# Product brief: robot cell for arc welding

**Who and why**
- Job shops that weld brackets and frames in small batches can't find enough welders.
- They need a six-axis welding robot on a pedestal, with wire feeder and torch, and a tilt-and-turn positioner that brings each seam into a good position.

**Volume and price**
- 300 cells a year.
- A middle-priced product: cost matters, but so does downtime.

**Robot**
- Tool load 12 kg including the torch, its centre up to 60 mm ahead of the tool flange and 50 mm off its axis.
- Reach from waist axis to wrist centre: at least 1,250 mm.
- Waist, shoulder and elbow: at least 200 degrees/s.
- The wire returns to a taught point within 0.1 mm, from any side.
- No loose torch cable that can catch on the work.

**Positioner**
- Workpiece 500 kg, its centre up to 100 mm above the table and 50 mm off the table's axis.
- Tilts 90 degrees each way, and holds there without time limit.
- Table face at most 500 mm above the floor.

**Welding**
- 350 A at 60 % duty; 1.2 mm wire at up to 14 m/min.
- No welding current through bearings.

**Surroundings**
- Spatter, dust and splashing water: IP54 for the arm.
- All axes hold when power fails.
- Whole cell at most 600 kg without workpiece, for the customer's own lifting gear.

**Must fit**
- Customer's control cabinet: 200 V three-phase motor supplies, 64-pole connectors size 24 B.
- Welding couplings to EN 60974-12, 70 to 120 mm²; 6 mm gas hose.
- Concrete floor with M16 anchors.

**Maker**
- A machine builder with its own machining and sheet-metal shop.
- Gear teeth can't be ground after hardening.
- Expensive dies won't pay back at this volume.

**Design reasoning**

## What the brief loads

1. **Three cases size the cell.** The tool weighs 12 × 9.81 = 118 N. The workpiece weighs 4,905 N and is worst with the table upright. The current is 350 × √0.6 = 271 A without end.

## Reaching round the work

2. **Serial arm.** The shoulder stands 150 mm ahead of the waist axis, the lower arm is 600 mm long, and elbow to wrist centre is √(200² + 640²) = 671 mm. Stretched, that is 1,421 mm. A parallel link could move the elbow's motor down to the shoulder, but it locks well before 180 degrees. The direct elbow drive turns 280, so the arm also works close to its pedestal.

3. **The torch cable sets the forearm's shape.** A cable slung outside would swing into the work. Here it starts at the feeder on the forearm's roll axis, passes a 50 mm hollow shaft and enters the wrist from behind. The forearm beam therefore lies 40 to 110 mm to one side of that axis. The lower arm is cranked 70 mm outward to let it swing past. The price is travel: J5 stops at ±140 degrees and J6 at ±270.

4. **Aluminium arm.** Lower arm, elbow, forearm and wrist head are A356. The lower arm weighs an estimated 10 kg; the same shape in iron would weigh 27 and add 17 × 9.81 × 0.3 = 50 N m at the shoulder, which has no such reserve. Its hollow section, about 100 × 71 mm with 10 mm walls, sees some 14 MPa at the shoulder's peak torque (1,030 N m / 75,000 mm³). A crash on the rear buffer, 49 kN at 0.102 m, can bring 67; the arm's lug must still be worked out for it.

## Torque, axis by axis

5. **Needs against drives.** Link masses are estimates until the first arm is weighed.

| Axis | Needs, N m | Motor and ratio | Rated / peak, N m |
|---|---|---|---|
| J1 waist | acceleration only | 2 kW, 103:1 | 490 / 1,200 |
| J2 shoulder | 560 | 2 kW, 121:1 | 565 / 1,030 |
| J3 elbow | 210 | 1 kW, 121:1 | 245 / 610 |
| J4 roll | 30 | 0.5 kW, 70:1 | 80 / 160 |
| J5 bend | 24.3 | 0.25 kW, 67.5:1 | 24 / 45 |
| J6 flange | 6 | 0.25 kW, 47.5:1 | 17 / 28 |
| Tilt | 1,175 | 2 kW, 201:1 | 1,250 / 2,250 |
| Table | 245 | 1 kW, 121:1 | 390 / 690 |

   J2 carries 118 N × 1.43 m = 169 N m of tool, and about 64 kg of arm and feeder at 0.62 m. J5 carries 118 × (0.16 + 0.05 × 24/38) = 22.6 N m of tool, as J6's bevel pair pushes back on it, and about 1.7 N m of its own head and flange. Tilt carries 4,905 N × 0.23 m = 1,130 N m of work, and about 45 N m of table and fixture.

6. **Hollow waist.** A motor on the axis would block the harness. J1's motor stands 117 mm aside and drives an 89-tooth gear on a hollow reducer. The 27 mm harness rises through a 58 mm pipe and has 545 mm of free length to twist.

7. **Spur gears for J4.** A hollow precision reducer would have less play, but J2's 5 N m of reserve allows under 1 kg more at the elbow. Two spur stages, 14:112 and 16:140, leave the bore free.

8. **Wrist motors in the forearm.** Concentric shafts from the elbow would fill the cable's bore. Two small motors lie side by side in the beam instead. Each drives a spur pair and a hypoid pinion; both ring gears share the J5 axis, and a bevel pair carries J6 on to the flange.

## Holding 500 kg

9. **Cradle on two bearings.** A one-sided tilt arm would load its reducer with 4,905 × 0.25 = 1,226 N m of overturning, besides the torque. The cradle hangs between the tilt reducer and a trunnion in a ball bearing. Frame and cradle are cast iron: the frame stands still, and the cradle lies round the tilt axis, where its weight adds little torque.

10. **Low tilt axis, anchored feet.** With the axis at 300 mm, the table face lies at 424 mm. Upright, the table's rim clears the frame's keel by 40 mm. At 121 of the tilt's 135 degrees only 300 − √(210² + 124²) − 50 = 6 mm are left, and the fixture plate comes closer still, so the tilt's limit must come down. The load's centre then hangs about 224 mm out, beyond the feet's 195, so four anchors hold the frame rather than ballast.

## Current and wire

11. **The current bypasses the bearings.** The table stands on 4 mm of laminate, with bushed screws and ceramic dowels. A sprung brass shoe on a copper ring takes the return. In the torch only the core is live.

12. **Feeder on the elbow.** It keeps the torch cable short. Its pinion turns at 180 rpm and its rolls at 135, which gives about 16 m/min.

## Stopping and sealing

13. Every servo has a spring-applied brake. J2 and J3 also meet polyurethane buffers. J1 turns a full circle, which no fixed stop allows, so the controller ends its travel. Lip seals close the turning joints, and a gasket closes the forearm cover.

## Making

- **Sand castings:** six in A356, two in iron. Patterns pay at 300 a year. They ask for 1.5 degrees of draft and 3 mm of machining stock.
- **Spur gears of the axes:** 16MnCr5, hobbed and case-hardened. Teeth are cut thinner to allow for hardening distortion.
- **Milled 6061:** gear cover, gear block, motor case and forearm cover, where bearing seats or sealing faces must agree.
- **Folded sheet:** hoods, panels and cable brackets, with bend radius equal to thickness.
- **Pedestal:** a 273 mm pipe welded between plates; the top plate is milled flat.
- **Laser-sintered PA12:** conduit cover and wire gland, which saves a mould.
- **Bought:** servos, cycloidal reducers, lapped hypoid sets, bearings, seals, shock sensor, connectors and cable.

## Assembly and service

1. Weld and anchor the pedestal.
2. Build reducer, centre gear, turret, base and cable pipe as one unit, and bolt it on.
3. Add J2's drive, J1's motor and the lower arm.
4. Build the elbow aside. The two J4 gear shafts enter together, in mesh.
5. Build wrist and gear block into the forearm, then bolt it to the J4 shaft.
6. Fit feeder and torch, lay the harness, close the covers.
7. Lower the cradle into its frame; add trunnion, tilt motor, wiring and table.

Gear rooms have grease inlets and outlets. Contact tip, cable liner and buffers unscrew from outside; the wire's inlet guide drops out once its coupling is off.

## Check against the brief

| Target | Verdict |
|---|---|
| 12 kg tool | **Missed** narrowly: J5 needs about 24.3 N m but is rated at 24, so it needs a stronger drive. J2 is to be tested: on estimated masses it has only 1 % in hand, and the feeder's hood and the cable guard come on top; if they use it up, J2 needs its larger reducer even without the new gearing |
| Reach 1,250 mm | Met: 1,421 |
| 200 degrees/s | To be tested; the motors of J2 and J3 must reach 4,030 rpm and J1's 3,440, but all three give their rated power at 2,390. Their torque at full speed must be checked on the maker's curves; if it falls short, they need faster motors |
| 0.1 mm from any side | **Missed**, see below |
| No loose torch cable | **Missed**: it is guided through shaft and wrist, but some 170 mm before the wrist run free and bow out. A closed guard on the forearm must hold that bow; the J5 travel it costs has to be worked out |
| 500 kg, 90 degrees each way | To be tested: the tilt drive holds 1,175 of 1,250 N m, but the table reducer's bearings must also bear about 800 N m of tilting; work overhanging the rim needs its own clearance check |
| Table at most 500 mm high | Met: 424 |
| 350 A at 60 % | To be tested; 72 mm² of copper in the torch cable carries 3.8 A/mm² |
| Wire 14 m/min | Met: about 16 |
| No current through bearings | To be tested: table, feeder and torch are insulated from the structure |
| IP54 | **Missed**: the feeder's live rolls run open and need a light, closed, insulating hood; the rest is to be tested |
| Holds when power fails | To be tested: all eight axes have brakes; the tilt motor's must hold about 6 N m |
| 600 kg | To be tested: specified at 506, not yet weighed |
| Cabinet, welding, gas and floor connections | Met: 24 B sockets, 70 to 120 mm² couplings, 6 mm gas union, M16 anchors |
| Middle price | Not costed: parts and hours must be priced, with the changes below |
| Little downtime | Not shown: the lives of gears, bearings and torch cable must be worked out |

**Weak spots**
- J4's play is 0.08/70 + 0.08/(44.8 × 8.75) = 1.35 mrad. With the wrist bent square, the wire is about 460 mm off the roll axis and can move 0.6 mm. J6's bevel pair adds to this. Approaching seams from one side avoids most of it. To meet 0.1 mm, J4 needs a hollow precision reducer with well under 0.1/460 = 0.22 mrad of play, and J1, J5 and J6 need sprung gears: at full reach J1's spur mesh alone lets the wire move 0.16/(89 × 32.5) × (1,421 + 460) = 0.1 mm, and J5's 0.1/(12 × 45) × 460 = 0.09 mm. J2 then needs a larger reducer for the weight, and the play of the bought reducers and hypoid sets is still to be measured.
- The torch cable twists hard when J4 and J6 both stand at their ends; it is a wear part. Its life in that twist is open: if a test shows it short, J4 or J6 must give up travel.
- J2's rear buffer takes 730 J against an estimated 717 J, and is changed after a crash. With the links still unweighed, 2 % in hand is too little: a larger buffer must be sized on the weighed arm, and may cost J2 some travel.

The model that follows has none of these changes yet. The new gearing, J5's stronger drive, the larger buffer, the lower tilt limit, the feeder's hood and the cable guard must be in before we release it. The gearing makes the arm heavier and dearer: do you need 0.1 mm from any side, or would one side do?

design.py (build123d, millimetres) builds the pieces and their assembly, and ends with product, the parts list, where each made piece names the folder of its shop programs. Its other words: bodies: what moves as one, the first standing still; joins: how the copies of a body hold; joints: a tree, each at 0 in the pose drawn; couples: gears, screws, belts and cables; springs: their two ends; order: each copy with the way it comes from, and how far; show: about six seconds of the product at work; stands: false if it is held, hung or bolted down; mounted: what a wall, door or bench holds; slings: cloth or cord fast to two bodies; carries: the load of its use; yearly: how many are made in a year; spec: the ratings, loads, sizes and flows of such a product; drives: what moves each axis; tools: tool points with their payload; harnesses: wires and cables with their ends, holds and runs, cut to length. Part 1 of 6:

FILE: design.py
"""Six-axis arc-welding robot on a pedestal, with wire feeder, torch and a tilt-and-turn positioner.

Each link has its own frame, with its origin on its joint: x forward, y to the left, z up in the zero pose.
Castings and brackets are drawn in their link's frame, round pieces about their own z axis.
"""
import functools
import math
from bisect import bisect
from itertools import accumulate
from typing import NamedTuple

from build123d import *


# ---------------------------------------------------------------- axes and pose
PEDESTAL_H = 380
SHOULDER_X, SHOULDER_Z = 150, 450
LOWER_ARM = 600
ELBOW_RISE = 200
FOREARM = 640
FLANGE = 100
POSITIONER_AT, POSITIONER_TURN, TILT_Z = (560, -750), -44, 300
POSE = {"J1": -50, "J2": 12, "J3": 28, "J4": -27, "J5": 53, "J6": 0, "tilt": 11, "table": 0}
# From the zero pose; J5 and J6 as they are with the torch cable inside the wrist. The controller also keeps the arm off the positioner and the floor.
# J2 and J3 have hard stops. J1 travels a full turn, which no fixed stop allows: the controller's two-channel position check ends its travel.
# Base and turret have threads for the optional stop blocks of a cell that needs less than a turn of J1.
LIMITS = {"J1": (-180, 180), "J2": (-90, 160), "J3": (-200, 80), "J4": (-190, 190), "J5": (-140, 140), "J6": (-270, 270),
          "tilt": (-135, 135), "table": (-240, 240)}
OVERRUN = 2  # from a limit to its hard stop
STOPS = {axis: (LIMITS[axis][0] - OVERRUN, LIMITS[axis][1] + OVERRUN) for axis in ("J2", "J3")}

FLOOR = Pos(0, 0, 0)
BASE = Pos(0, 0, PEDESTAL_H)
TURRET = BASE * Rot(0, 0, POSE["J1"])
ARM = TURRET * Pos(SHOULDER_X, 0, SHOULDER_Z) * Rot(0, POSE["J2"], 0)
ELBOW = ARM * Pos(0, 0, LOWER_ARM) * Rot(0, POSE["J3"], 0)
FORE = ELBOW * Pos(0, 0, ELBOW_RISE) * Rot(POSE["J4"], 0, 0)
HEAD = FORE * Pos(FOREARM, 0, 0) * Rot(0, POSE["J5"], 0)
TOOL = HEAD * Rot(POSE["J6"], 0, 0)
STAND = Pos(*POSITIONER_AT, 0) * Rot(0, 0, POSITIONER_TURN)
CRADLE = STAND * Pos(0, 0, TILT_Z) * Rot(POSE["tilt"], 0, 0)
TABLE = CRADLE * Rot(0, 0, POSE["table"])

# ---------------------------------------------------------------- shop standards
DRAFT = math.tan(math.radians(1.5))
STOCK = 3  # machining stock on castings
FIT = 0.04  # comes off a spigot in its H7 bore
MILLED = 0.1  # more play where a milled spigot or bore centres no gear
NIP = 0.2  # left open under a retainer, so that its screws squeeze the bearing ring
SHIM = 0.5  # nominal; each shim is picked at assembly
TIGHT = 0.04  # added to a pressed shaft
K5 = 0.01  # interference of a bearing ring
SLOT_PLAY, SLOT_RUN = 0.02, 1  # a second dowel's slot: wider than the pin, and free to each side along it
RIM_BREAK = 0.5  # chamfer on the cut edges of thick plates
MIDDLE = (0, 0)
PITCH = {3: 0.5, 4: 0.7, 5: 0.8, 6: 1, 8: 1.25, 10: 1.5, 12: 1.75, 14: 1.5, 16: 2, 20: 1.5, 36: 1.5}  # M14, M20 and M36 are fine threads
TAP_DRILL = {3: 2.5, 4: 3.3, 5: 4.2, 6: 5, 8: 6.8, 10: 8.5, 12: 10.2, 14: 12.5, 16: 14, 20: 18.5, 36: 34.5}
CLEARANCE = {3: 3.4, 4: 4.5, 5: 5.5, 6: 6.6, 8: 9, 10: 11, 12: 13.5, 16: 18}
CAP_HEAD = {3: 5.5, 4: 7, 5: 8.5, 6: 10, 8: 13, 10: 16, 12: 18, 16: 24}  # ISO 4762
HEX_KEY = {3: 2.5, 4: 3, 5: 4, 6: 5, 8: 6, 10: 8, 12: 10, 16: 14}
COUNTERBORE = {3: 6.5, 4: 8, 5: 10, 6: 11, 8: 15, 10: 18, 12: 20, 16: 33}
BUSH = {4: (5.5, 8, 1.5, 12), 6: (8, 18, 2, 8), 8: (10, 16, 2, 9)}  # insulating bush: hole, counterbore, collar, shank length
LUG_T = 4  # palm of a welding cable's lug


# ---------------------------------------------------------------- places and outlines
# An axis is "+x" ... "-z". Points across it are (y, z), (x, z) or (x, y); a level is the coordinate along it.
def sign(axis):
    return -1 if axis[0] == "-" else 1


def opposite(axis):
    return ("+" if sign(axis) < 0 else "-") + axis[-1]


def spot(axis, level, at=MIDDLE):
    u, v = at[:2]
    return Vector({"x": (level, u, v), "y": (u, level, v), "z": (u, v, level)}[axis[-1]])


def way(axis):
    return spot(axis, sign(axis))


def seat(axis, level=0, at=MIDDLE, spin=0):
    """The place of a piece whose own z points along the axis."""
    return Plane(spot(axis, level, at), spot(axis, 0, (1, 0)), way(axis)).location * Rot(0, 0, spin)


def polar(radius, angle, centre=MIDDLE):
    return (centre[0] + radius * math.cos(math.radians(angle)), centre[1] + radius * math.sin(math.radians(angle)))


def heading(a, b):
    return math.degrees(math.atan2(b[1] - a[1], b[0] - a[0]))


def swung(point, angle, about=MIDDLE, to=MIDDLE):
    """The point, turned about one centre and carried to another."""
    return polar(math.dist(point, about), heading(about, point) + angle, to)


def before_face(at, angle, half, reach=24):
    """The rectangle in front of a face that passes through a point and looks toward that angle."""
    return [swung(p, angle, to=at) for p in rect(0, reach, -half, half)]


def ring(d, count, first=0, centre=MIDDLE):
    return [polar(d / 2, first + 360 * k / count, centre) for k in range(count)]


def rect(u0, u1, v0, v1):
    return [(u0, v0), (u1, v0), (u1, v1), (u0, v1)]


def square(side, centre=MIDDLE, high=None):
    w, h = side / 2, (high or side) / 2
    return rect(centre[0] - w, centre[0] + w, centre[1] - h, centre[1] + h)


def octagon(flats, centre=MIDDLE):
    return ring(flats / math.cos(math.pi / 8), 8, 22.5, centre)


def hexagon(flats):
    return ring(flats / math.cos(math.pi / 6), 6)


def both_sides(half):
    """Points, followed by their mirror images across the first coordinate's axis."""
    return [*half, *((p[0], -p[1], *p[2:]) for p in reversed(half))]


def inset(points, by):
    """The polygon with each side moved inward."""
    turn = math.copysign(1, sum(a[0] * b[1] - b[0] * a[1] for a, b in zip(points, [*points[1:], points[0]])))
    moved = []
    for before, p, after in zip([points[-1], *points], points, [*points[1:], points[0]]):
        m, n = polar(1, heading(before, p) + 90 * turn), polar(1, heading(p, after) + 90 * turn)
        k = by / (1 + m[0] * n[0] + m[1] * n[1])
        convex = math.copysign(1, (m[0] * n[1] - m[1] * n[0]) * turn)
        moved.append((p[0] + k * (m[0] + n[0]), p[1] + k * (m[1] + n[1]), *(r and max(r - by * convex, 1) for r in p[2:])))
    return moved


def corners(points, radius=0):
    """Each corner as its point, or as start, middle and end of its arc. A third number is that corner's own radius."""
    found = []
    for before, p, after in zip([points[-1], *points], points, [*points[1:], points[0]]):
        r = p[2] if len(p) > 2 else radius
        back, on = heading(p, before), heading(p, after)
        half = ((on - back + 180) % 360 - 180) / 2
        leg, deep = r / math.tan(math.radians(abs(half))), r / math.sin(math.radians(abs(half))) - r
        found.append([polar(leg, back, p), polar(deep, back + half, p), polar(leg, on, p)] if r else [p[:2]])
    return found


def outline(axis, level, points, radius=0):
    """A sketch across the axis: a polygon with rounded corners."""
    bends = [[spot(axis, level, p) for p in corner] for corner in corners(points, radius)]
    edges = []
    for corner, following in zip(bends, [*bends[1:], bends[0]]):
        if len(corner) == 3:
            edges.append(Edge.make_three_point_arc(*corner))
        if (following[0] - corner[-1]).length > 1e-6:
            edges.append(Edge.make_line(corner[-1], following[0]))
    return Face(Wire(edges))


# ---------------------------------------------------------------- features, used inside BuildPart
def prism(axis, start, end, points, radius=0, mode=Mode.ADD):
    extrude(outline(axis, min(start, end), points, radius), abs(end - start), dir=spot(axis, 1), mode=mode)


def lofted(axis, rows, mode=Mode.ADD):
    """Rows: level, points, corner radius."""
    loft([outline(axis, *row) for row in rows], ruled=True, mode=mode)


def drafted(axis, levels, parting, points, radius, edge=0, mode=Mode.ADD):
    """A cast prism that narrows away from its parting, with its far edges broken by edge."""
    rows = []
    for level in levels:
        lean = DRAFT * abs(level - parting)
        rows += [(level - math.copysign(edge, level - parting), lean - DRAFT * edge), (level, lean + edge)] if edge and lean else [(level, lean)]
    lofted(axis, [(level, inset([(*p, radius)[:3] for p in points], by)) for level, by in sorted(rows)], mode)


def revolved(axis, section, at=MIDDLE, radius=0, mode=Mode.ADD):
    """Section: (radius, level) points."""
    along = "+" + axis[-1]
    revolve(seat(along, 0, at) * outline("y", 0, section, radius), Axis(spot(along, 0, at), way(along)), mode=mode)


def rod(axis, start, end, d, at=MIDDLE):
    return Solid.make_cylinder(d / 2, abs(end - start), Plane(seat("+" + axis[-1], min(start, end), at)))


def boss(axis, start, end, d, at=MIDDLE, mode=Mode.ADD):
    add(rod(axis, start, end, d, at), mode=mode)


def cast_boss(axis, root, end, d, at=MIDDLE, mode=Mode.ADD):
    """A boss along the pull, d across at its end."""
    revolved(axis, [(0, root), (d / 2 + 2 * DRAFT * abs(end - root), root), (d / 2, end), (0, end)], at, mode=mode)


def cast_disc(axis, start, end, d, at=MIDDLE, edge=3, pull=0):
    """A disc that lies across the parting, its faces roofed by the draft. The pull is along the first (0) or second (90) coordinate of at."""
    r, ridge = d / 2, DRAFT * d / 2
    blank = Solid.revolve(outline("y", 0, [(0, start - ridge - 0.1), (r, start - ridge - 0.1, edge), (r, end + ridge + 0.1, edge), (0, end + ridge + 0.1)]), 360, Axis.Z)
    roofs = outline("y", -d, [(-d, start + ridge), (0, start - ridge), (d, start + ridge), (d, end - ridge), (0, end + ridge), (-d, end - ridge)])
    add(seat("+" + axis, 0, at, pull) * (blank & Solid.extrude(roofs, (0, 2 * d, 0))))


class Cut(NamedTuple):
    """A machined feature. The tool comes from the side that axis names, and cuts from level top to level floor.

    face, pocket, slot (a fit): at is an outline, d its corner radius. bore (a fit), recess, back (a face cut from behind, through a bore),
    sink, drill, ream, tap (blind), thread (through): at lists centres, d is the diameter, cored that of the hole already there.
    spigot: all between the diameters d and cored goes.
    """
    kind: str
    axis: str
    top: float
    floor: float
    at: list
    d: float = 8
    cored: float = 0
    lead: float = 0

    def solids(self):
        down = -sign(self.axis)
        if self.kind in ("face", "pocket", "slot"):
            return [Solid.extrude(outline(self.axis, self.floor, self.at, self.d), spot(self.axis, self.top - self.floor))]
        if self.kind == "spigot":
            return [rod(self.axis, self.top, self.floor, self.cored, p) - rod(self.axis, self.top, self.floor, self.d, p) for p in self.at]
        found = [rod(self.axis, self.top, self.floor, self.d, p) for p in self.at]
        if self.kind == "tap":
            found += [rod(self.axis, self.floor, self.floor + down * 2 * PITCH[self.d], TAP_DRILL[self.d], p) for p in self.at]
        if self.lead:
            found += [Solid.make_cone(self.d / 2 + self.lead, self.d / 2 - 0.5, self.lead + 0.5, Plane(seat(opposite(self.axis), self.top, p))) for p in self.at]
        return found


def machine(cuts):
    for cut in cuts:
        add(cut.solids(), mode=Mode.SUBTRACT, clean=False)


class Bolts(NamedTuple):
    """A set of screws. Their heads look along axis and bear at level head; the threads in the other piece begin at level joint."""
    d: int
    length: int
    axis: str
    head: float
    joint: float
    at: list
    standard: str = "ISO4762"

    def clear(self, top=None, floor=None):
        return Cut("drill", self.axis, self.head if top is None else top, self.joint if floor is None else floor, self.at, CLEARANCE[self.d])

    def clear_from_behind(self):
        return Cut("drill", opposite(self.axis), self.joint, self.head, self.at, CLEARANCE[self.d])

    def sunk(self, top):
        return Cut("sink", self.axis, top, self.head, self.at, COUNTERBORE[self.d])

    def washered(self, top):
        """The counterbore for screws with washers under their heads."""
        _, across, thick = WASHER[self.d]
        return Cut("sink", self.axis, top, self.head - sign(self.axis) * thick, self.at, across + 0.5)

    def bushed(self, top, floor):
        """The counterbore and the hole for screws that insulating bushes keep off the metal."""
        hole, counterbore, collar, _ = BUSH[self.d]
        under = self.head - sign(self.axis) * collar
        return [Cut("sink", self.axis, top, under, self.at, counterbore), Cut("drill", self.axis, top, floor, self.at, hole)]

    def tapped(self):
        return Cut("tap", self.axis, self.joint, self.head - sign(self.axis) * (self.length + 2 * PITCH[self.d]), self.at, self.d)

    def tapped_through(self, floor):
        return Cut("thread", self.axis, self.joint, floor, self.at, self.d)

    def places(self):
        return [seat(self.axis, self.head, p) for p in self.at]

    def along(self, axis, level=0, centre=MIDDLE):
        """The same screws, given about z, as the link sees them when their piece stands at seat(axis, level, centre)."""
        hand = 1 if axis in ("+x", "-y", "+z") else -1
        return self._replace(axis=axis if self.axis == "+z" else opposite(axis), head=level + sign(axis) * self.head, joint=level + sign(axis) * self.joint,
                             at=[(centre[0] + u, centre[1] + hand * v) for u, v in self.at])


class Dowels(NamedTuple):
    """Pins across a joint at that level. They stand out of their piece along axis, by proud."""
    d: int
    length: int
    axis: str
    joint: float
    proud: float
    at: list

    @property
    def foot(self):
        return self.joint + sign(self.axis) * (self.proud - self.length)

    def seats(self, floor=None):
        return Cut("ream", self.axis, self.joint, self.foot - sign(self.axis) if floor is None else floor, self.at, self.d)

    def mates(self, floor=None):
        return Cut("ream", opposite(self.axis), self.joint, self.joint + sign(self.axis) * (self.proud + 1) if floor is None else floor, self.at, self.d)

    def slot(self, holes, toward):
        """In place of the last pin's hole: a slot that points at the pin or spigot which centres the piece, so that their distance may stray."""
        pin, wide = self.at[-1], self.d + SLOT_PLAY
        return holes._replace(kind="slot", at=[swung(p, heading(toward, pin), to=pin) for p in square(wide + 2 * SLOT_RUN, high=wide)], d=wide / 2)

    def slotted(self, holes):
        """For two pins: a hole and a slot."""
        return [holes._replace(at=self.at[:1]), self.slot(holes, self.at[0])]

    def places(self):
        return [seat(self.axis, self.foot, p) for p in self.at]


class Turned(NamedTuple):
    """A lathe piece about z. Steps: (diameter, from, to), or (diameter, from, to, end diameter) for a taper."""
    outside: list
    inside: list = ()
    chamfer: float = 0.5
    bell: float = 0  # radius of the bore's first mouth

    def side(self, steps, outward):
        """The (radius, z) points of the outside (1) or the inside (-1), with every free corner chamfered."""
        points = []
        for k, (d, start, end, *taper) in enumerate(steps):
            r0, r1 = d / 2, (taper[0] if taper else d) / 2
            before = (*steps[k - 1], steps[k - 1][0])[3] / 2 if k else r0 - 9 * outward * (start == self.start)
            after = steps[k + 1][0] / 2 if k + 1 < len(steps) else r1 - 9 * outward * (end == self.end)
            c0, c1 = (0 if taper or rise * outward < 2.4 * self.chamfer else self.chamfer for rise in (r0 - before, r1 - after))
            if self.bell and outward < 0 and not k:
                c0 = self.bell
            points += [(r0 - outward * c0, start), (r0, start + c0), (r1, end - c1), (r1 - outward * c1, end)]
        return [p for k, p in enumerate(points) if not k or math.dist(p, points[k - 1]) > 1e-6]

    def section(self):
        bore = self.side(self.inside, -1)
        if self.bell:
            bore[:2] = [(bore[1][0], self.start, self.bell)]
        closed_start = [] if bore and bore[0][1] == self.start else [(0, self.start), *[(0, z) for _, z in bore[:1]]]
        closed_end = [] if bore and bore[-1][1] == self.end else [*[(0, z) for _, z in bore[-1:]], (0, self.end)]
        return self.side(self.outside, 1) + (closed_start + bore + closed_end)[::-1]

    @property
    def start(self):
        return self.outside[0][1]

    @property
    def end(self):
        return self.outside[-1][2]


def tooth_angle(module, teeth, radius, shift, backlash):
    """Half the angle that a 20 degree involute tooth takes up at a radius, in radians."""
    pressure, pitch_r = math.radians(20), module * teeth / 2
    roll = math.acos(min(pitch_r * math.cos(pressure) / radius, 1))
    thick = module * (math.pi / 2 + 2 * shift * math.tan(pressure)) - backlash
    return thick / 2 / pitch_r + math.tan(pressure) - pressure - math.tan(roll) + roll


class Spur(NamedTuple):
    """Involute teeth about z from start to end, with a tooth on +x."""
    module: float
    teeth: int
    start: float
    end: float
    shift: float = 0
    backlash: float = 0.05

    @property
    def radius(self):
        return self.module * self.teeth / 2

    @property
    def tip(self):
        return self.module * (self.teeth + 2 + 2 * self.shift)

    def meshed(self, other, spin, toward):
        """The spin at which this gear meshes with another, which stands at spin and sees this one at the angle toward."""
        return toward + 180 + 180 / self.teeth - (spin - toward) * other.teeth / self.teeth


def hob(gear):
    root, top, step = gear.tip / 2 - 2.25 * gear.module, gear.tip / 2, 360 / gear.teeth
    foot = max(root + 0.3 * gear.module, gear.radius * math.cos(math.radians(20)))
    flank = [(r, math.degrees(tooth_angle(gear.module, gear.teeth, r, gear.shift, gear.backlash))) for r in (foot, (foot + top) / 2, top)]
    flank.insert(0, (root, step / 2 - (0.54 + 1.4 / gear.teeth) * (step / 2 - flank[0][1])))
    edges = []
    for k in range(gear.teeth):
        up, down, on = ([spot("z", gear.start, polar(r, (k + n) * step + side * angle)) for r, angle in flank] for n, side in ((0, -1), (0, 1), (1, -1)))
        edges += [Edge.make_line(*up[:2]), Edge.make_three_point_arc(*up[1:]), Edge.make_line(up[3], down[3]),
                  Edge.make_three_point_arc(*down[:0:-1]), Edge.make_line(down[1], down[0]), Edge.make_line(down[0], on[0])]
    rim = Face(Wire.make_circle(top + 1, Plane.XY.offset(gear.start)), [Wire(edges)])
    extrude(rim, gear.end - gear.start, dir=(0, 0, 1), mode=Mode.SUBTRACT, clean=False)


class Keyway(NamedTuple):
    """A DIN 6885 keyway on +x, through a bore about z."""
    width: float
    reach: float
    end: float = None  # if it is blind

    def slot(self, shaft, middle, length):
        """The key's seat in a shaft of that diameter."""
        return Cut("pocket", "+x", shaft / 2, self.reach - 0.3 - self.width, square(self.width, (0, middle), length), self.width / 2)


def turned(shape, cuts=(), gear=None, keyway=None):
    with BuildPart() as piece:
        revolved("z", shape.section())
        if keyway:
            prism("z", shape.start, keyway.end or shape.end, rect(0, keyway.reach, -keyway.width / 2, keyway.width / 2), mode=Mode.SUBTRACT)
        machine(cuts)
        if gear:
            hob(gear)
    return piece.part


class Plate(NamedTuple):
    """A piece milled from plate: an outline between two levels, and its features."""
    axis: str
    top: float
    bottom: float
    points: list
    radius: float
    cuts: list
    bevel: float = 0


def milled(plate):
    with BuildPart() as piece:
        shoulder = plate.top - sign(plate.axis) * plate.bevel
        prism(plate.axis, plate.bottom, shoulder, plate.points, plate.radius)
        if plate.bevel:
            rim = [(*p, plate.radius)[:3] for p in plate.points]
            lofted(plate.axis, [(shoulder, rim), (plate.top, inset(rim, plate.bevel))])
        machine(plate.cuts)
    return piece.part


class Flap(NamedTuple):
    """A flange on side number edge of its parent. Shape is its flat length, or its points beyond the bend (along the bend, outward)."""
    edge: int
    angle: float
    shape: object
    flaps: tuple = ()


class Sheet(NamedTuple):
    """Folded sheet. The first panel's underside lies at level and its thickness along axis; positive angles fold that way.
    Its points run anticlockwise as seen from there. The inside radius of every bend is the thickness. A flat plate's rim may have a bevel on both sides."""
    thickness: float
    axis: str
    level: float
    points: list
    flaps: tuple = ()
    cuts: tuple = ()
    bevel: float = 0

    def panels(self, plane=None, points=None, flaps=None, flat=Plane.XY):
        """Every panel: its plane as folded, its plane in the flat blank, its points, and its flaps with their bend's planes and width."""
        if plane is None:
            plane, flaps = Plane(seat(self.axis, self.level)), self.flaps
            points = [(*tuple(plane.to_local_coords(spot(self.axis, self.level, p)))[:2], *p[2:]) for p in self.points]
        bends, beyond = [], []
        for flap in flaps:
            a, b = points[flap.edge][:2], points[(flap.edge + 1) % len(points)][:2]
            width, hinge = math.dist(a, b), Pos(*b) * Rot(0, 0, heading(b, a))
            centre = Pos(0, 0, 2 * self.thickness if flap.angle > 0 else -self.thickness)
            allowance = math.radians(abs(flap.angle)) * 1.38 * self.thickness
            shape = flap.shape if isinstance(flap.shape, list) else [(width, flap.shape), (0, flap.shape)]
            bends.append((flap, plane.location * hinge, centre, flat.location * hinge, width, allowance))
            beyond += self.panels(Plane(plane.location * hinge * centre * Rot(flap.angle, 0, 0) * centre.inverse()), [(0, 0), (width, 0), *shape],
                                  flap.flaps, Plane(flat.location * hinge * Pos(0, allowance)))
        return [(plane, flat, points, bends), *beyond]


def folded(sheet):
    with BuildPart() as piece:
        for plane, _, points, bends in sheet.panels():
            extrude(plane.location * outline("z", 0, points), sheet.thickness, dir=plane.z_dir)
            for flap, hinge, centre, _, width, _ in bends:
                about = Axis((hinge * centre).position, Plane(hinge).x_dir * math.copysign(1, flap.angle))
                revolve(hinge * outline("y", 0, rect(0, width, 0, sheet.thickness)), about, abs(flap.angle))
        machine(sheet.cuts)
        if sheet.bevel:
            under, *_, over = piece.faces().sort_by(Axis((0, 0, 0), way(sheet.axis)))
            chamfer([*under.outer_wire().edges(), *over.outer_wire().edges()], sheet.bevel)
    return piece.part


def cast_section(z, half, y0, y1):
    """A full, nearly square section across z, widest on the parting x = 0."""
    y, deep, edges = (y0 + y1) / 2, (y1 - y0) / 2, []
    for wide in (half, -half):
        lean = min(2 * DRAFT * half, 0.6 * deep)
        turns = [k * math.pi / 400 for k in range(401)]
        rise = [math.sin(t) ** 0.25 if 0 < k < 400 else 0 for k, t in enumerate(turns)]
        fine = [Vector(wide * r, y + (deep - lean * r) * math.copysign(abs(math.cos(t)) ** 0.25, math.cos(t)), z) for t, r in zip(turns, rise)]
        run = [0, *accumulate((b - a).length for a, b in zip(fine, fine[1:]))]
        spots = [(bisect(run, s := run[-1] * k / 16) - 1, s) for k in range(1, 16)]
        points = [fine[0], *(fine[i] + (fine[i + 1] - fine[i]) * ((s - run[i]) / (run[i + 1] - run[i])) for i, s in spots), fine[-1]]
        ends = [Vector(out * wide, -lean, 0).normalized() * (run[-1] / 16) for out in (1, -1)]
        edges.append(Edge.make_spline(points, ends, parameters=list(range(17)), scale=False))
    return Face(Wire(edges))


def flowing(rows, mode=Mode.ADD, count=48):
    """A smooth cast body along z through rows (z, half width, y0, y1), lofted at even steps on curves that never overshoot them."""
    steps = [math.hypot(b[0] - a[0], max(abs(v - u) for u, v in zip(a[1:], b[1:]))) for a, b in zip(rows, rows[1:])]
    rates = [[(v - u) / h for u, v in zip(a, b)] for a, b, h in zip(rows, rows[1:], steps)]
    slopes = [rates[0], *([2 * p * q / (p + q) if p * q > 0 else 0 for p, q in zip(a, b)] for a, b in zip(rates, rates[1:])), rates[-1]]
    sections = []
    for i in range(count):
        s, k = i * sum(steps) / (count - 1), 0
        while k < len(steps) - 1 and s > steps[k]:
            s, k = s - steps[k], k + 1
        t, h = s / steps[k], steps[k]
        sections.append(cast_section(*((1 + 2 * t) * (1 - t) ** 2 * a + t * (1 - t) ** 2 * h * p + t * t * (3 - 2 * t) * b + t * t * (t - 1) * h * q
                                       for a, b, p, q in zip(rows[k], rows[k + 1], slopes[k], slopes[k + 1]))))
    loft(sections, mode=mode)


def blend(form, radius):
    """Fillets the inside corners of a casting as far as it is built."""
    normals = {}
    for face in form.faces():
        for edge in face.edges():
            normals.setdefault(edge, []).append(face.normal_at(edge @ 0.5))
    fillet([edge for edge, (a, *others) in normals.items() for b in others if a.dot(b) < 0.97 and form.part.is_inside(edge @ 0.5 + (a - b) * 0.1)], radius)


def casting(form, room, cuts, buffers=()):
    with BuildPart() as piece:
        add(form)
        add(room, mode=Mode.SUBTRACT)
        machine(cuts)
        for buffer in buffers:
            add([buffer.place * hole for hole in buffer.hole.solids()], mode=Mode.SUBTRACT, clean=False)
    return piece.part


# ---------------------------------------------------------------- standard parts
BUTTON_HEAD = {4: (7.6, 2.2), 5: (9.5, 2.75), 6: (10.5, 3.3)}  # ISO 7380
HEX_HEAD = {8: (13, 5.3), 12: (18, 7.5), 16: (24, 10)}  # ISO 4017
NUT = {4: (7, 3.2), 5: (8, 4.7)}  # ISO 4032
WASHER = {6: (6.4, 12, 1.6), 8: (8.4, 16, 1.6), 10: (10.5, 20, 2), 12: (13, 24, 2.5), 16: (17, 30, 3)}  # ISO 7089
LOCK_WASHER = (5.3, 10, 0.6)  # DIN 6797


@functools.cache
def make_screw(standard, d, length):
    with BuildPart() as screw:
        tip = min(0.12 * d, 0.6)
        revolved("z", [(0, -length), (d / 2 - tip, -length), (d / 2, tip - length), (d / 2, 0), (0, 0)])
        if standard == "ISO4762":
            r = CAP_HEAD[d] / 2
            revolved("z", [(0, 0), (r, 0), (r, 0.9 * d), (r - 0.09 * d, d), (0, d)])
            prism("z", 0.45 * d, d, hexagon(HEX_KEY[d]), mode=Mode.SUBTRACT)
        elif standard == "ISO7380":
            across, high = BUTTON_HEAD[d]
            revolved("z", [(0, 0), (across / 2, 0), (across / 2, 0.15 * high), (0.45 * across, 0.4 * high), (0.22 * across, high), (0, high)])
            prism("z", 0.35 * high, high, hexagon(0.6 * d), mode=Mode.SUBTRACT)
        elif standard == "ISO4017":
            prism("z", 0, HEX_HEAD[d][1], hexagon(HEX_HEAD[d][0]))
        else:
            prism("z", -0.4 * min(d, length), 0, hexagon(d / 2), mode=Mode.SUBTRACT)
    return screw.part


def make_nut(d):
    with BuildPart() as nut:
        flats, high = NUT[d]
        prism("z", 0, high, hexagon(flats))
        boss("z", 0, high, d, mode=Mode.SUBTRACT)
    return nut.part


def make_bush(d):
    """Under a screw's head, which bears at z = 0."""
    hole, counterbore, collar, shank = BUSH[d]
    return turned(Turned([(hole - 0.2, -collar - shank, -collar), (counterbore - 0.2, -collar, 0)], [(d + 0.2, -collar - shank, 0)], 0))


def make_tube(bore, outside, length):
    """Washers, spacers, and springs at their fitted length."""
    with BuildPart() as tube:
        with BuildSketch():
            Circle(outside / 2)
            Circle(bore / 2, mode=Mode.SUBTRACT)
        extrude(amount=length)
    return tube.part


def make_circlip(bore, outside, thick):
    with BuildPart() as circlip:
        add(make_tube(bore, outside, thick))
        prism("z", 0, thick, rect(0, outside, -2, 2), mode=Mode.SUBTRACT)
    return circlip.part


END_SCREW = Bolts(4, 10, "+z", 3, 0, [MIDDLE])  # with its washer it keeps a gear on a shaft that ends at z = 0
END_WASHER = Turned([(20, 0, END_SCREW.head)], [(CLEARANCE[END_SCREW.d], 0, END_SCREW.head)], 0)


def make_end_washer():
    return turned(END_WASHER)


def make_dowel(d, length):
    return turned(Turned([(d, 0, length)], chamfer=d / 10))


def make_key(slot):
    with BuildPart() as key:
        prism("x", slot.floor, slot.floor + 2 * slot.d, slot.at, slot.d)
    return key.part


def grease_plug(axis, level, at):
    return Bolts(8, 8, axis, level, level, [at], "ISO4026")


def grease_way(plug, floor, skin=2):
    """The plug's thread, which begins skin under the cast face at most, and the passage on to the gear room."""
    top = plug.head + sign(plug.axis) * skin
    return [Cut("drill", plug.axis, top, floor, plug.at, TAP_DRILL[plug.d]), plug.tapped()._replace(top=top)]


class Bearing(NamedTuple):
    name: str
    bore: float
    outside: float
    width: float
    grams: float = 0

    @property
    def race(self):
        return self.bore + 0.32 * (self.outside - self.bore)


# Each gear room has two plugs, so that new grease drives out the old. Flat joints get flange sealant, and all screws threadlocker, which also seals the plugs
BEARINGS = {"6900": Bearing("BEARING 6900", 10, 22, 6),
            "6200": Bearing("BEARING 6200", 10, 30, 9),
            "7201": Bearing("sealed angular contact ball bearing 7201-B-2RS, 12 x 32 x 10, C 7.6 kN, C0 3.8 kN", 12, 32, 10, 37),
            "7202": Bearing("sealed angular contact ball bearing 7202-B-2RS, 15 x 35 x 11, C 8.3 kN, C0 4.4 kN", 15, 35, 11, 45),
            "6815": Bearing("ball bearing 6815, 75 x 95 x 10", 75, 95, 10, 150),
            "6914": Bearing("sealed ball bearing 6914-2RS, 70 x 100 x 16", 70, 100, 16, 340),
            "7812": Bearing("angular contact ball bearing 7812, 60 x 78 x 10", 60, 78, 10, 110),
            "7817": Bearing("angular contact ball bearing 7817, 85 x 110 x 13", 85, 110, 13, 270),
            "RA7008": Bearing("crossed roller bearing RA7008, 70 x 86 x 8", 70, 86, 8, 100)}
SEALS = {"Waist seal": (65, 80, 8), "J4 front seal": (95, 110, 10), "J4 rear seal": (60, 78, 5), "Wrist seal": (75, 83, 4), "Pinion seal": (14, 22, 4)}  # shaft, bore, width
FLANGE_SEAL = (52, 56.5, 3.6)
SHIMS = {"J4 shim": (85.1, 92), "Pinion shim": (12.1, 17), "Cross shim": (15.1, 21), "Wrist shim": (70.1, 75)}


def make_inner_ring(bearing):
    return turned(Turned([(bearing.race, 0, bearing.width)], [(bearing.bore, 0, bearing.width)], 0.3))


def make_outer_ring(bearing):
    return turned(Turned([(bearing.outside, 0, bearing.width)], [(bearing.race + 0.1, 0, bearing.width)], 0.3))


def make_lip_seal(shaft, bore, width, oversize=0):
    with BuildPart() as seal:
        r, out = shaft / 2, (bore + oversize) / 2
        lip = min((out - r) / 4, 1)
        revolved("z", [(r + lip, 0), (out, 0), (out, width), (out - 1.2 * lip, width), (out - 1.2 * lip, 1.2), (r + 2 * lip, 1.2), (r + 1.2 * lip, width - 0.5),
                       (r, width - 0.5), (r, width - 1.5)])
    return seal.part


def make_o_ring(outside, cord):
    """Unstretched; outside is the bore that it seals."""
    with BuildPart() as seal:
        Torus((outside - cord) / 2, cord / 2)
    return seal.part


class Buffer(NamedTuple):
    """A polyurethane end stop on a stud, in the plane y. Its seat is at (x, z), and it points toward that angle. It is changed after a crash."""
    d: float
    length: float
    stud: int
    y: float
    at: tuple = MIDDLE
    angle: float = 0

    @property
    def place(self):
        return Pos(spot("y", self.y, self.at)) * Rot(0, 90 - self.angle, 0)

    @property
    def shank(self):
        return (self.stud, -1.5 * self.stud, 0)

    @property
    def hole(self):
        """As seen from its place."""
        return Cut("tap", "+z", 0, self.shank[1] - 2 * PITCH[self.stud], [MIDDLE], self.stud)


def make_buffer(buffer):
    return turned(Turned([buffer.shank, (0.75 * buffer.d, 0, buffer.d / 8, buffer.d), (buffer.d, buffer.d / 8, buffer.length)], chamfer=1))


MOUNT_HIGH = 7


def tie_mount(axis, level, at):
    return Bolts(4, 10, axis, level + 2.5 * sign(axis), level, [at])


def make_tie_mount():
    with BuildPart() as mount:
        prism("z", 0, MOUNT_HIGH, square(16), 3)
        machine([tie_mount("+z", 0, MIDDLE).sunk(MOUNT_HIGH), tie_mount("+z", 0, MIDDLE).clear()])
    return mount.part


def make_eye_bolt():
    """DIN 580 M10."""
    with BuildPart() as eye:
        boss("z", -17, 0, 10)
        revolved("z", [(0, 0), (12.5, 0), (12.5, 3), (7, 8), (0, 8)])
        with Locations((0, 0, 23)):
            Torus(17.5, 5, rotation=(90, 0, 0))
    return eye.part


# ---------------------------------------------------------------- servo motors: flange face at z = 0, shaft along +z, sockets on +x
class Servo(NamedTuple):
    name: str
    frame: float
    pilot: float
    circle: float
    screw: int
    flange: float
    shaft: float
    reach: float
    stator: float
    brake: float
    encoder: float
    power_plug: str
    grams: float

    @property
    def holes(self):
        return ring(self.circle, 4, 45)

    @property
    def round_sockets(self):
        return self.power_plug[1].isdigit()

    def bolts(self, length):
        return Bolts(self.screw, length, "-z", -self.flange, 0, self.holes)

    def socket(self, which):
        """Mouth and way out of the power or the encoder socket; the smallest motor has both at its back."""
        if not self.round_sockets:
            return (7 if which == "power" else -7, 0, -self.stator - self.brake - self.encoder), (0, 0, -1)
        if which == "power":
            return (self.frame / 2 + 8, 0, -self.stator - self.brake / 2), (1, 0, 0)
        return (0.41 * self.frame + 8, 0, -self.stator - self.brake - self.encoder / 2), (1, 0, 0)


SERVOS = {"130": Servo("AC servo motor, 130 frame, 2 kW 8 N m 200 V, with shaft seal, 90 V brake and absolute encoder", 130, 110, 145, 8, 12, 19, 40, 112, 46, 38, "M23 6", 10200),
          "90": Servo("AC servo motor, 90 frame, 1 kW 4 N m 200 V, with shaft seal, 90 V brake and absolute encoder", 90, 80, 100, 6, 10, 19, 40, 88, 36, 26, "M17 6", 5300),
          "60": Servo("AC servo motor, 60 frame, 0.5 kW 1.3 N m 200 V, with shaft seal, 90 V brake and absolute encoder", 60, 50, 70, 4, 8, 11, 22, 84, 36, 26, "M17 6", 1900),
          "40": Servo("AC servo motor, 40 frame, 0.25 kW 0.48 N m 200 V, with shaft seal, 90 V brake and absolute encoder", 40, 30, 46, 3, 5, 8, 21, 50, 22, 14, "Micro-Fit 2x3", 750)}
BIG, MEDIUM, SMALL, TINY = SERVOS.values()
MOTOR_KEYS = {19: Keyway(6, 12.3), 11: Keyway(4, 7.3), 8: Keyway(2, 5)}  # DIN 6885, by shaft
MOTOR_KEY = MOTOR_KEYS[BIG.shaft]


def make_stator(servo):
    with BuildPart() as stator:
        prism("z", -servo.flange, 0, square(servo.frame), servo.frame / 12)
        prism("z", -servo.stator, -servo.flange, octagon(servo.frame - 2), 2)
        boss("z", 0, 2.5, servo.pilot - FIT / 2)
        boss("z", -servo.stator, -servo.flange - 6, servo.frame / 2 + 1, mode=Mode.SUBTRACT)
        boss("z", -servo.stator, 2.5, servo.shaft + 1.1, mode=Mode.SUBTRACT)
        machine([servo.bolts(0).clear()])
    return stator.part


def make_rotor(servo):
    with BuildPart() as rotor:
        boss("z", -servo.stator - servo.brake - 4, 3, servo.shaft + 1)
        boss("z", 3 - servo.stator, -servo.flange - 6.2, servo.frame / 2)
        revolved("z", Turned([(servo.shaft - FIT / 2, 2, servo.reach)]).section())
        key = MOTOR_KEYS[servo.shaft]
        middle, length = (servo.reach - 16, 28) if servo.shaft == BIG.shaft else (11.5, 14)
        prism("x", key.reach - key.width, key.reach - 0.2, square(key.width - FIT / 2, (0, middle), length), key.width / 2 - 0.1)
        if servo.shaft == BIG.shaft:
            boss("z", servo.reach - 16, servo.reach, 6, mode=Mode.SUBTRACT)
    return rotor.part


def make_brake(servo):
    with BuildPart() as brake:
        prism("z", -servo.stator - servo.brake, -servo.stator, octagon(servo.frame - 1), 2)
        if servo.round_sockets:
            x, _, z = servo.socket("power")[0]
            boss("x", 0, x, int(servo.power_plug[1:3]), (0, z))
        boss("z", -servo.stator - servo.brake, -servo.stator, servo.shaft + 1.1, mode=Mode.SUBTRACT)
    return brake.part


def make_encoder(servo):
    with BuildPart() as encoder:
        front = -servo.stator - servo.brake
        lofted("z", [(front - part * servo.encoder, octagon(size * servo.frame), 2) for part, size in ((0, 0.82), (0.75, 0.78), (1, 0.66))])
        if servo.round_sockets:
            x, _, z = servo.socket("encoder")[0]
            boss("x", 0, x, 12, (0, z))
        boss("z", front - 5, front, servo.shaft + 1.1, mode=Mode.SUBTRACT)
    return encoder.part


ANGLED_PLUGS = {"power": (23, 38, 18), "encoder": (12, 24, 12)}  # of the biggest motor: thread, and where the cable leaves, out and aside
PLUG_THREAD = 6


def make_angled_plug(which):
    """The socket's mouth is z = 0; the cable leaves toward -x."""
    d, out, aside = ANGLED_PLUGS[which]
    with BuildPart() as plug:
        revolved("z", Turned([(d + 5, -PLUG_THREAD, 12), (d + 2, 12, out + 0.55 * d)], [(d, -PLUG_THREAD, 0)]).section())
        boss("x", -aside, 0, 0.8 * d, (0, out))
    return plug.part


# ---------------------------------------------------------------- cycloidal reducers: mounting face at z = 0, output toward +z
class Reducer(NamedTuple):
    name: str
    ratio: int
    spigot: float
    case: list
    carrier: float
    output: float
    case_bolts: Bolts
    carrier_bolts: Bolts
    grams: float

    @property
    def dowel(self):
        return Dowels(10, 20, "+z", self.output, 10, [(math.hypot(*self.carrier_bolts.at[0]), 0)])


SPIGOT_LENGTH = 16
MOTOR_BACK = 36  # from a reducer's mounting face to its motor's flange
GEARHEAD_BACK = 8  # the tilt reducer is a closed gearhead: its spigot is this long, and the motor is bolted to it
HUB_ANGLES = (45, 75, 105, 135, 225, 255, 285, 315)
REDUCERS = {"160": Reducer("cycloidal reducer, size 160, 121:1, 565 N m at 10 rpm, 1250 N m peak, with angular contact main bearings and output seal",
                           121, 130, [(160, 0, 28), (128, 28, 36)], 118, 44,
                           Bolts(6, 40, "+z", 28, 0, ring(146, 16, 11.25)), Bolts(10, 35, "+z", 64, 44, [polar(42, a) for a in HUB_ANGLES]), 6300),
            "134": Reducer("cycloidal reducer, size 134, 121:1, 245 N m at 15 rpm, 610 N m peak, with angular contact main bearings and output seal",
                           121, 110, [(134, 0, 21), (106, 21, 28)], 94, 35,
                           Bolts(5, 30, "+z", 21, 0, ring(123, 16, 11.25)), Bolts(8, 50, "+z", 73, 35, [polar(33, a) for a in HUB_ANGLES]), 3800),
            "192": Reducer("cycloidal reducer with motor flange, size 192, 201:1, 1250 N m at 5 rpm, 2250 N m peak, with angular contact main bearings and seals",
                           201, 160, [(192, 0, 18), (164, 18, 68)], 130, 76,
                           Bolts(8, 55, "-z", -38, 0, [p for first in (12, 30, 60, 78) for p in ring(176, 4, first)]), Bolts(10, 80, "-z", 11, 76, ring(90, 10)), 11500)}
R160, R134, R192 = REDUCERS.values()
INPUT_GEAR = Turned([(32, -28, 12), (16, 12, 28)], [(BIG.shaft, -28, BIG.reach - MOTOR_BACK), (CLEARANCE[6], BIG.reach - MOTOR_BACK, 28)])
INPUT_SCREW = Bolts(6, 35, "+z", INPUT_GEAR.end, BIG.reach - MOTOR_BACK, [MIDDLE])
CORD, THIN_CORD = 2, 1.5
GROOVE = {CORD: (1.6, 2.7), THIN_CORD: (1.2, 2)}  # depth and width: O-rings are squeezed by a fifth


def grooved(d, start, end, cord=CORD, middle=None, fit=FIT):
    middle, (depth, width) = middle or (start + end) / 2, GROOVE[cord]
    return [(d - fit, start, middle - width / 2), (d - 2 * depth, middle - width / 2, middle + width / 2), (d - fit, middle + width / 2, end)]


TILT_MOTOR_BOLTS = BIG.bolts(25).along("+z", -GEARHEAD_BACK)
TILT_PLUGS = [grease_plug(axis, sign(axis) * 81.5, (0, z)) for axis, z in (("+x", 28), ("-y", 56))]


def case_holes(reducer):
    if reducer is R192:
        return [reducer.case_bolts.tapped_through(reducer.case[0][2]), TILT_MOTOR_BOLTS.tapped(), *(cut for plug in TILT_PLUGS for cut in grease_way(plug, 0.7 * plug.head))]
    return [reducer.case_bolts.clear()]


def carrier_holes(reducer):
    bolts = reducer.carrier_bolts
    return [bolts.sunk(-SPIGOT_LENGTH), bolts.clear()] if reducer is R192 else [bolts.tapped(), reducer.dowel.seats()]


def make_reducer_case(reducer):
    bore, end = reducer.carrier + 0.06, reducer.case[-1][2]
    if reducer is R192:
        shape = Turned([(reducer.spigot - FIT, -GEARHEAD_BACK, 0), *reducer.case], [(BIG.pilot, -GEARHEAD_BACK, -2), (bore, -2, end)])
    else:
        shape = Turned(grooved(reducer.spigot, -SPIGOT_LENGTH, 0, fit=FIT / 2) + reducer.case, [(bore, -SPIGOT_LENGTH, end)])
    return turned(shape, case_holes(reducer))


def make_reducer_carrier(reducer):
    start, step = (-1.8, 14 + MOTOR_BACK - GEARHEAD_BACK) if reducer is R192 else (2 - SPIGOT_LENGTH, 14)
    return turned(Turned([(reducer.carrier - FIT, start, reducer.output)], [(34, start, step), (17, step, reducer.output)]), carrier_holes(reducer))


def make_input_gear():
    return turned(INPUT_GEAR, keyway=MOTOR_KEY._replace(end=INPUT_SCREW.joint))


def drive_seat(reducer, servo, motor_bolts, axis, level, centre):
    """The bores and threads of a wall that carries a reducer on the side axis, and its motor on the other. Both bores are H7, from one set-up."""
    inward = -sign(axis)
    return [Cut("bore", axis, level, level + inward * (SPIGOT_LENGTH + 2), [centre], reducer.spigot, servo.pilot - 10, 1),
            Cut("bore", axis, level + inward * (SPIGOT_LENGTH + 2), level + inward * (MOTOR_BACK + STOCK + 1), [centre], servo.pilot, servo.pilot - 10),
            reducer.case_bolts.along(axis, level, centre).tapped(), motor_bolts.tapped()]


# ---------------------------------------------------------------- pedestal: a 10 inch pipe, MAG-welded between two plates
FOOT_SIDE, FOOT_T, TOP_SIDE, TOP_T = 376, 25.4, 300, 25
COLUMN_D, COLUMN_WALL = 273.05, 9.525
COLUMN_LENGTH = PEDESTAL_H - FOOT_T - TOP_T
PEDESTAL_ANCHORS = square(316)
EAR_T = 18
BASE_BOLTS = Bolts(16, 40, "+z", EAR_T + WASHER[16][2], 0, square(250), "ISO4017")
EAR_HOLES = square(264, high=182)  # hold the base on the mill, and two of them take its dowels
BASE_DOWELS = Dowels(8, 24, "+z", 0, 12, EAR_HOLES[::2])
PEDESTAL_VENTS = Cut("drill", "+z", FOOT_T, 0, square(150), 8)  # inside the column; they also hold the plates on the mill
PEDESTAL_FOOT = Sheet(FOOT_T, "+z", 0, [(*p, 5) for p in square(FOOT_SIDE)], cuts=[Cut("drill", "+z", FOOT_T, 0, PEDESTAL_ANCHORS, CLEARANCE[16]), PEDESTAL_VENTS], bevel=RIM_BREAK)
PEDESTAL_TOP = Sheet(FOOT_T, "+z", -TOP_T, [(*p, 5) for p in square(TOP_SIDE)],
                     cuts=[Cut("face", "+z", FOOT_T - TOP_T, 0, square(TOP_SIDE + 10)), BASE_BOLTS.tapped_through(-TOP_T), BASE_DOWELS.seats(-TOP_T),
                           PEDESTAL_VENTS._replace(top=FOOT_T - TOP_T, floor=-TOP_T)], bevel=RIM_BREAK)


def make_pedestal_foot():
    return folded(PEDESTAL_FOOT)


def make_pedestal_column():
    return make_tube(COLUMN_D - 2 * COLUMN_WALL, COLUMN_D, COLUMN_LENGTH)


def make_pedestal_top():
    return folded(PEDESTAL_TOP)


def make_anchor(grip):
    # An M16 floor anchor with its washer. The 125 mm of it that lie in the concrete are left off
    with BuildPart() as anchor:
        boss("z", 0, grip, 16)
        revolved("z", Turned([(34, grip, grip + 4), (CAP_HEAD[16], grip + 4, grip + 20)], chamfer=1).section())
        prism("z", grip + 11, grip + 20, hexagon(HEX_KEY[16]), mode=Mode.SUBTRACT)
    return anchor.part


# ---------------------------------------------------------------- base and J1 reducer
BASE_TOP, BASE_ROOF, BASE_WALL, BASE_SIDE = 218, 195, 10, 286
BASE_PLAN = both_sides([(150, 56, 80), (62, 142, 90), (-58, 142, 70), (-118, 100, 22)])
PANEL_X, PANEL_T = -121, 3.04
PANEL_FACE = PANEL_X - PANEL_T
PANEL_PLAN = rect(-90, 90, 22, 202)
BASE_WINDOW = rect(-72, 72, 44, 182)
PANEL_BOLTS = Bolts(6, 12, "-x", PANEL_FACE, PANEL_X, inset(PANEL_PLAN, 9))
J1_RATIO = 32.5  # the hollow reducer's own
J1_CARRIER = Turned([(176 - FIT, BASE_TOP - 4, 288)], [(70, BASE_TOP - 4, 262), (94, 262, 288)])
J1_CASE = Turned([(230, BASE_TOP + 2, 284), *grooved(190, 284, 293)], [(176.06, BASE_TOP + 2, 293)])
TURRET_FOOT = J1_CASE.outside[0][2]
J1_INPUT = Turned([(93.9, 262.2, 306), (73 - FIT, 306, 310)], [(68, 262.2, 310)])
J1_CARRIER_BOLTS = Bolts(10, 35, "-z", BASE_ROOF + 2, J1_CARRIER.start, ring(140, 10))
PIPE_D, PIPE_GROOVE_Z = 65, 205
PIPE = Turned([(96, BASE_ROOF - 6, BASE_ROOF + 2), *grooved(PIPE_D, BASE_ROOF + 2, 350, CORD, PIPE_GROOVE_Z)], [(58, BASE_ROOF - 6, 350)], 1)
PIPE_BOLTS = Bolts(5, 16, "-z", PIPE.start, BASE_ROOF + 2, ring(82, 4, 45))
ROOF_HOLES = Cut("drill", "+z", BASE_TOP + STOCK, BASE_ROOF - 2, ring(204, 4, 45), 7)  # under the reducer's rim; they hold the base on the mill, and vent it
BASE_STOP_THREADS = Cut("tap", "+z", BASE_TOP, BASE_TOP - 15, ring(32, 2, 90, (127, 0)), 10)

BASE_CUTS = [Cut("face", "-z", -STOCK, 0, square(BASE_SIDE + 20)), BASE_DOWELS._replace(at=EAR_HOLES).mates(EAR_T + 6),
             Cut("recess", "-z", BASE_ROOF - 1, BASE_ROOF + 2, [MIDDLE], 164, 56),
             Cut("recess", "-z", BASE_ROOF + 2, BASE_ROOF + 4.5, [MIDDLE], PIPE_D - 0.5, 56, 1.5),  # lead-in for the pipe's O-ring
             Cut("face", "+z", BASE_TOP + STOCK, BASE_TOP, square(BASE_SIDE + 10)),
             Cut("bore", "+z", BASE_TOP, J1_CARRIER.start, [MIDDLE], 176 + MILLED, 56, 0.5),
             Cut("bore", "+z", J1_CARRIER.start, BASE_ROOF, [MIDDLE], PIPE_D + 0.1, 56),
             BASE_STOP_THREADS, J1_CARRIER_BOLTS.clear_from_behind(), Cut("thread", "+z", J1_CARRIER.start, BASE_ROOF + 2, PIPE_BOLTS.at, PIPE_BOLTS.d),
             Cut("sink", "+z", EAR_T + STOCK, EAR_T, BASE_BOLTS.at, COUNTERBORE[16]), Cut("drill", "-z", 0, EAR_T + STOCK, BASE_BOLTS.at, CLEARANCE[16]),
             Cut("face", "-x", PANEL_X - 1, PANEL_X, rect(-100, 100, 21, 210), 0), PANEL_BOLTS.tapped()]


@functools.cache
def base_form():
    with BuildPart() as form:
        drafted("z", (-STOCK, BASE_TOP + STOCK), -STOCK, BASE_PLAN, 0, edge=9)
        for x, y in square(BASE_SIDE - 76):
            drafted("z", (-STOCK, EAR_T + 2), -STOCK, square(76, (x, y)), 12, edge=2)
        blend(form, 5)
        prism("z", -STOCK, 204, rect(PANEL_X - 0.4, -100, -93, 93), 3)  # seat of the panel
    return form.part


@functools.cache
def base_room():  # the cored inside
    with BuildPart() as room:
        drafted("z", (-STOCK, BASE_ROOF), -STOCK, inset(BASE_PLAN, BASE_WALL), 0, edge=8)
        prism("x", PANEL_X - 12, -90, BASE_WINDOW, 10)
        boss("z", BASE_ROOF - 1, BASE_TOP + 8, 56)
    return room.part


def make_base():
    return casting(base_form(), base_room(), [ROOF_HOLES, *BASE_CUTS])


def make_cable_pipe():
    return turned(PIPE, [PIPE_BOLTS.clear()])


# Connector panel and what it carries. Each fitting is drawn with the panel's outer face at z = 0.
SOCKET_AT, BATTERY_AT, POWER_AT, CONTROL_AT, GAS_AT, EARTH_AT = (0, 84), (28, 146), (-48, 160), (-56, 126), (-28, 126), (-52, 52)
SOCKET_BOLTS = Bolts(4, 12, "+z", 5, 0, square(130, high=32))  # size 24 B housing
LATCHES, LATCH_Z = (-40, 40), 36
BATTERY_BOLTS = Bolts(4, 10, "+z", 2, 0, [(-36, -12), (36, -12)])
LID_BOLTS = Bolts(4, 10, "+z", 11, 6, ring(72, 2))  # into the box's brass inserts
CELL_D, CELL_LENGTH, CELL_PLACES = 26, 50, square(27.5)  # IEC LR14
EARTH_BOLT = Bolts(5, 10, "-z", -PANEL_T - 1, -PANEL_T, [MIDDLE])
STAY_T = 4.76
STAY_BOLTS = Bolts(4, 8, "-x", PANEL_FACE, PANEL_X, [(30, 52), (44, 52)])
PANEL_HOLES = {POWER_AT: 30, CONTROL_AT: 20, GAS_AT: 12}
# EN 60974-12 twist-lock coupling, size 70-120. A key on the socket's shank stands in a notch of the panel, and takes the plug's torque
WELD_KEY, WELD_PLUG_END, WELD_SOCKET_BACK = 5, 95, 20


def battery_opening(axis, face, back, centre, spin=0):
    bolts = BATTERY_BOLTS._replace(at=[polar(math.hypot(*p), heading(MIDDLE, p) + spin) for p in BATTERY_BOLTS.at])
    return [Cut("pocket", axis, face, back, square(61, centre), 6), bolts.along(axis, face, centre).clear(face, back)]


def socket_opening(axis, face, back, centre):
    return [Cut("pocket", axis, face, back, square(112, centre, 35), 3), SOCKET_BOLTS.along(axis, face, centre).clear(face, back)]


def key_notch(axis, face, back, centre):
    return Cut("pocket", axis, face, back, square(WELD_KEY + 0.3, polar(PANEL_HOLES[POWER_AT] / 2, 0, centre)), 0)


PANEL = Sheet(PANEL_T, "+x", PANEL_FACE, [(*p, 6) for p in PANEL_PLAN],
              cuts=[PANEL_BOLTS.clear(), STAY_BOLTS.clear(), Cut("thread", "-x", PANEL_FACE, PANEL_X, [EARTH_AT], EARTH_BOLT.d),
                    *socket_opening("-x", PANEL_FACE, PANEL_X, SOCKET_AT), *battery_opening("-x", PANEL_FACE, PANEL_X, BATTERY_AT),
                    *(Cut("drill", "-x", PANEL_FACE, PANEL_X, [at], d + 0.3) for at, d in PANEL_HOLES.items()), key_notch("-x", PANEL_FACE, PANEL_X, POWER_AT)])
BUNDLE = 27  # the arm's harness, across
WAIST_Z = (68, 575)  # the harness's two ties: between them it stands free on the J1 axis, and twists
BASE_STAY = Sheet(STAY_T, "-y", BUNDLE / 2 + 1 + STAY_T,  # holds the harness under the pipe
                  [(PANEL_X + 2 * STAY_T, 45), (8, 45, 8), (8, WAIST_Z[0] + 12, 3), (-8, WAIST_Z[0] + 12, 3), (-8, 59, 3), (PANEL_X + 2 * STAY_T, 59)],
                  [Flap(5, -90, 26)], [STAY_BOLTS.tapped_through(PANEL_X + STAY_T)])


def make_connector_panel():
    return folded(PANEL)


def make_base_stay():
    return folded(BASE_STAY)


def make_socket_housing():
    with BuildPart() as housing:
        prism("z", 0, 5, square(140, high=43), 4)
        prism("z", 5, 29, square(118, high=43), 5)
        prism("z", -12, 0, square(110, high=34), 3)
        for x in LATCHES:  # locking levers
            prism("x", x - 8, x + 8, [(-27, 14), (27, 14), (27, 42), (24, 42), (24, 29), (-24, 29), (-24, 42), (-27, 42)])
            boss("y", -28, 28, 5, (x, LATCH_Z), Mode.SUBTRACT)
        machine([SOCKET_BOLTS.clear()])
    return housing.part


def make_socket_hood():
    with BuildPart() as hood:
        lofted("z", [(29, square(120, high=48), 5), (78, square(120, high=48), 5), (94, square(84, high=46), 5)])
        for x in LATCHES:
            boss("y", -28, 28, 5, (x, LATCH_Z))
        prism("z", 94, 104, hexagon(32))
        revolved("z", [(0, 104), (15, 104), (15, 112), (11, 118), (0, 118)])
    return hood.part


def make_welding_socket():
    """With its plug in."""
    d = PANEL_HOLES[POWER_AT]
    with BuildPart() as socket:
        revolved("z", Turned([(d, -WELD_SOCKET_BACK, 0), (40, 0, 8), (34, 8, 16), (38, 16, 64), (38, 64, WELD_PLUG_END, 28)], chamfer=1).section())
        prism("z", 0.2 - PANEL_T, 0, square(WELD_KEY, (d / 2, 0)))
    return socket.part


def make_bulkhead(d, out, back):
    """A round panel fitting without its nut: feeder socket, gas union."""
    with BuildPart() as fitting:
        boss("z", -back, 0, d)
        prism("z", 0, 6, hexagon(d + 4))
        revolved("z", Turned([(d + 2, 6, 0.6 * out), (d + 2, 0.6 * out, out, 0.75 * d)]).section())
    return fitting.part


def make_bulkhead_nut(d):
    with BuildPart() as nut:
        prism("z", -PANEL_T - 5, -PANEL_T, hexagon(max(d + 4, 1.2 * d)))
        boss("z", -PANEL_T - 5, -PANEL_T, d, mode=Mode.SUBTRACT)
    return nut.part


def make_battery_box():
    with BuildPart() as box:
        prism("z", 0, 6, square(82, high=66), 4)
        prism("z", 3 - CELL_LENGTH, 0, square(60), 6)
        machine([Cut("drill", "+z", 6, 6 - CELL_LENGTH, CELL_PLACES, CELL_D + 0.5), BATTERY_BOLTS.sunk(6), BATTERY_BOLTS.clear(), LID_BOLTS.tapped_through(0)])
    return box.part


def make_cell():
    return turned(Turned([(CELL_D, 0, CELL_LENGTH - 1.5), (7, CELL_LENGTH - 1.5, CELL_LENGTH)]))


def make_battery_lid():
    with BuildPart() as lid:
        lofted("z", [(6, square(82, high=66), 4), (13, square(82, high=66), 4), (15, square(78, high=62), 2)])
        machine([LID_BOLTS.clear(), Cut("sink", "+z", 15, LID_BOLTS.head, LID_BOLTS.at, 14)])
    return lid.part


# ---------------------------------------------------------------- turret, J1 gears and the J2 drive
TURRET_D, TURRET_DECK, TURRET_HUB, GEAR_ROOF = 256, 335, 348, 324
J1_LASH = 0.08  # comes off each tooth
CENTRE_TEETH = Spur(2, 89, 306, 322, backlash=J1_LASH)
J1_PINION_TEETH = Spur(2, 28, 48, 68, backlash=J1_LASH)  # from its motor's flange
J1_MOTOR_AT, J1_MOTOR_Z = (0, CENTRE_TEETH.radius + J1_PINION_TEETH.radius), 372
J1_MOTOR_BOLTS = BIG.bolts(25).along("-z", J1_MOTOR_Z, J1_MOTOR_AT)
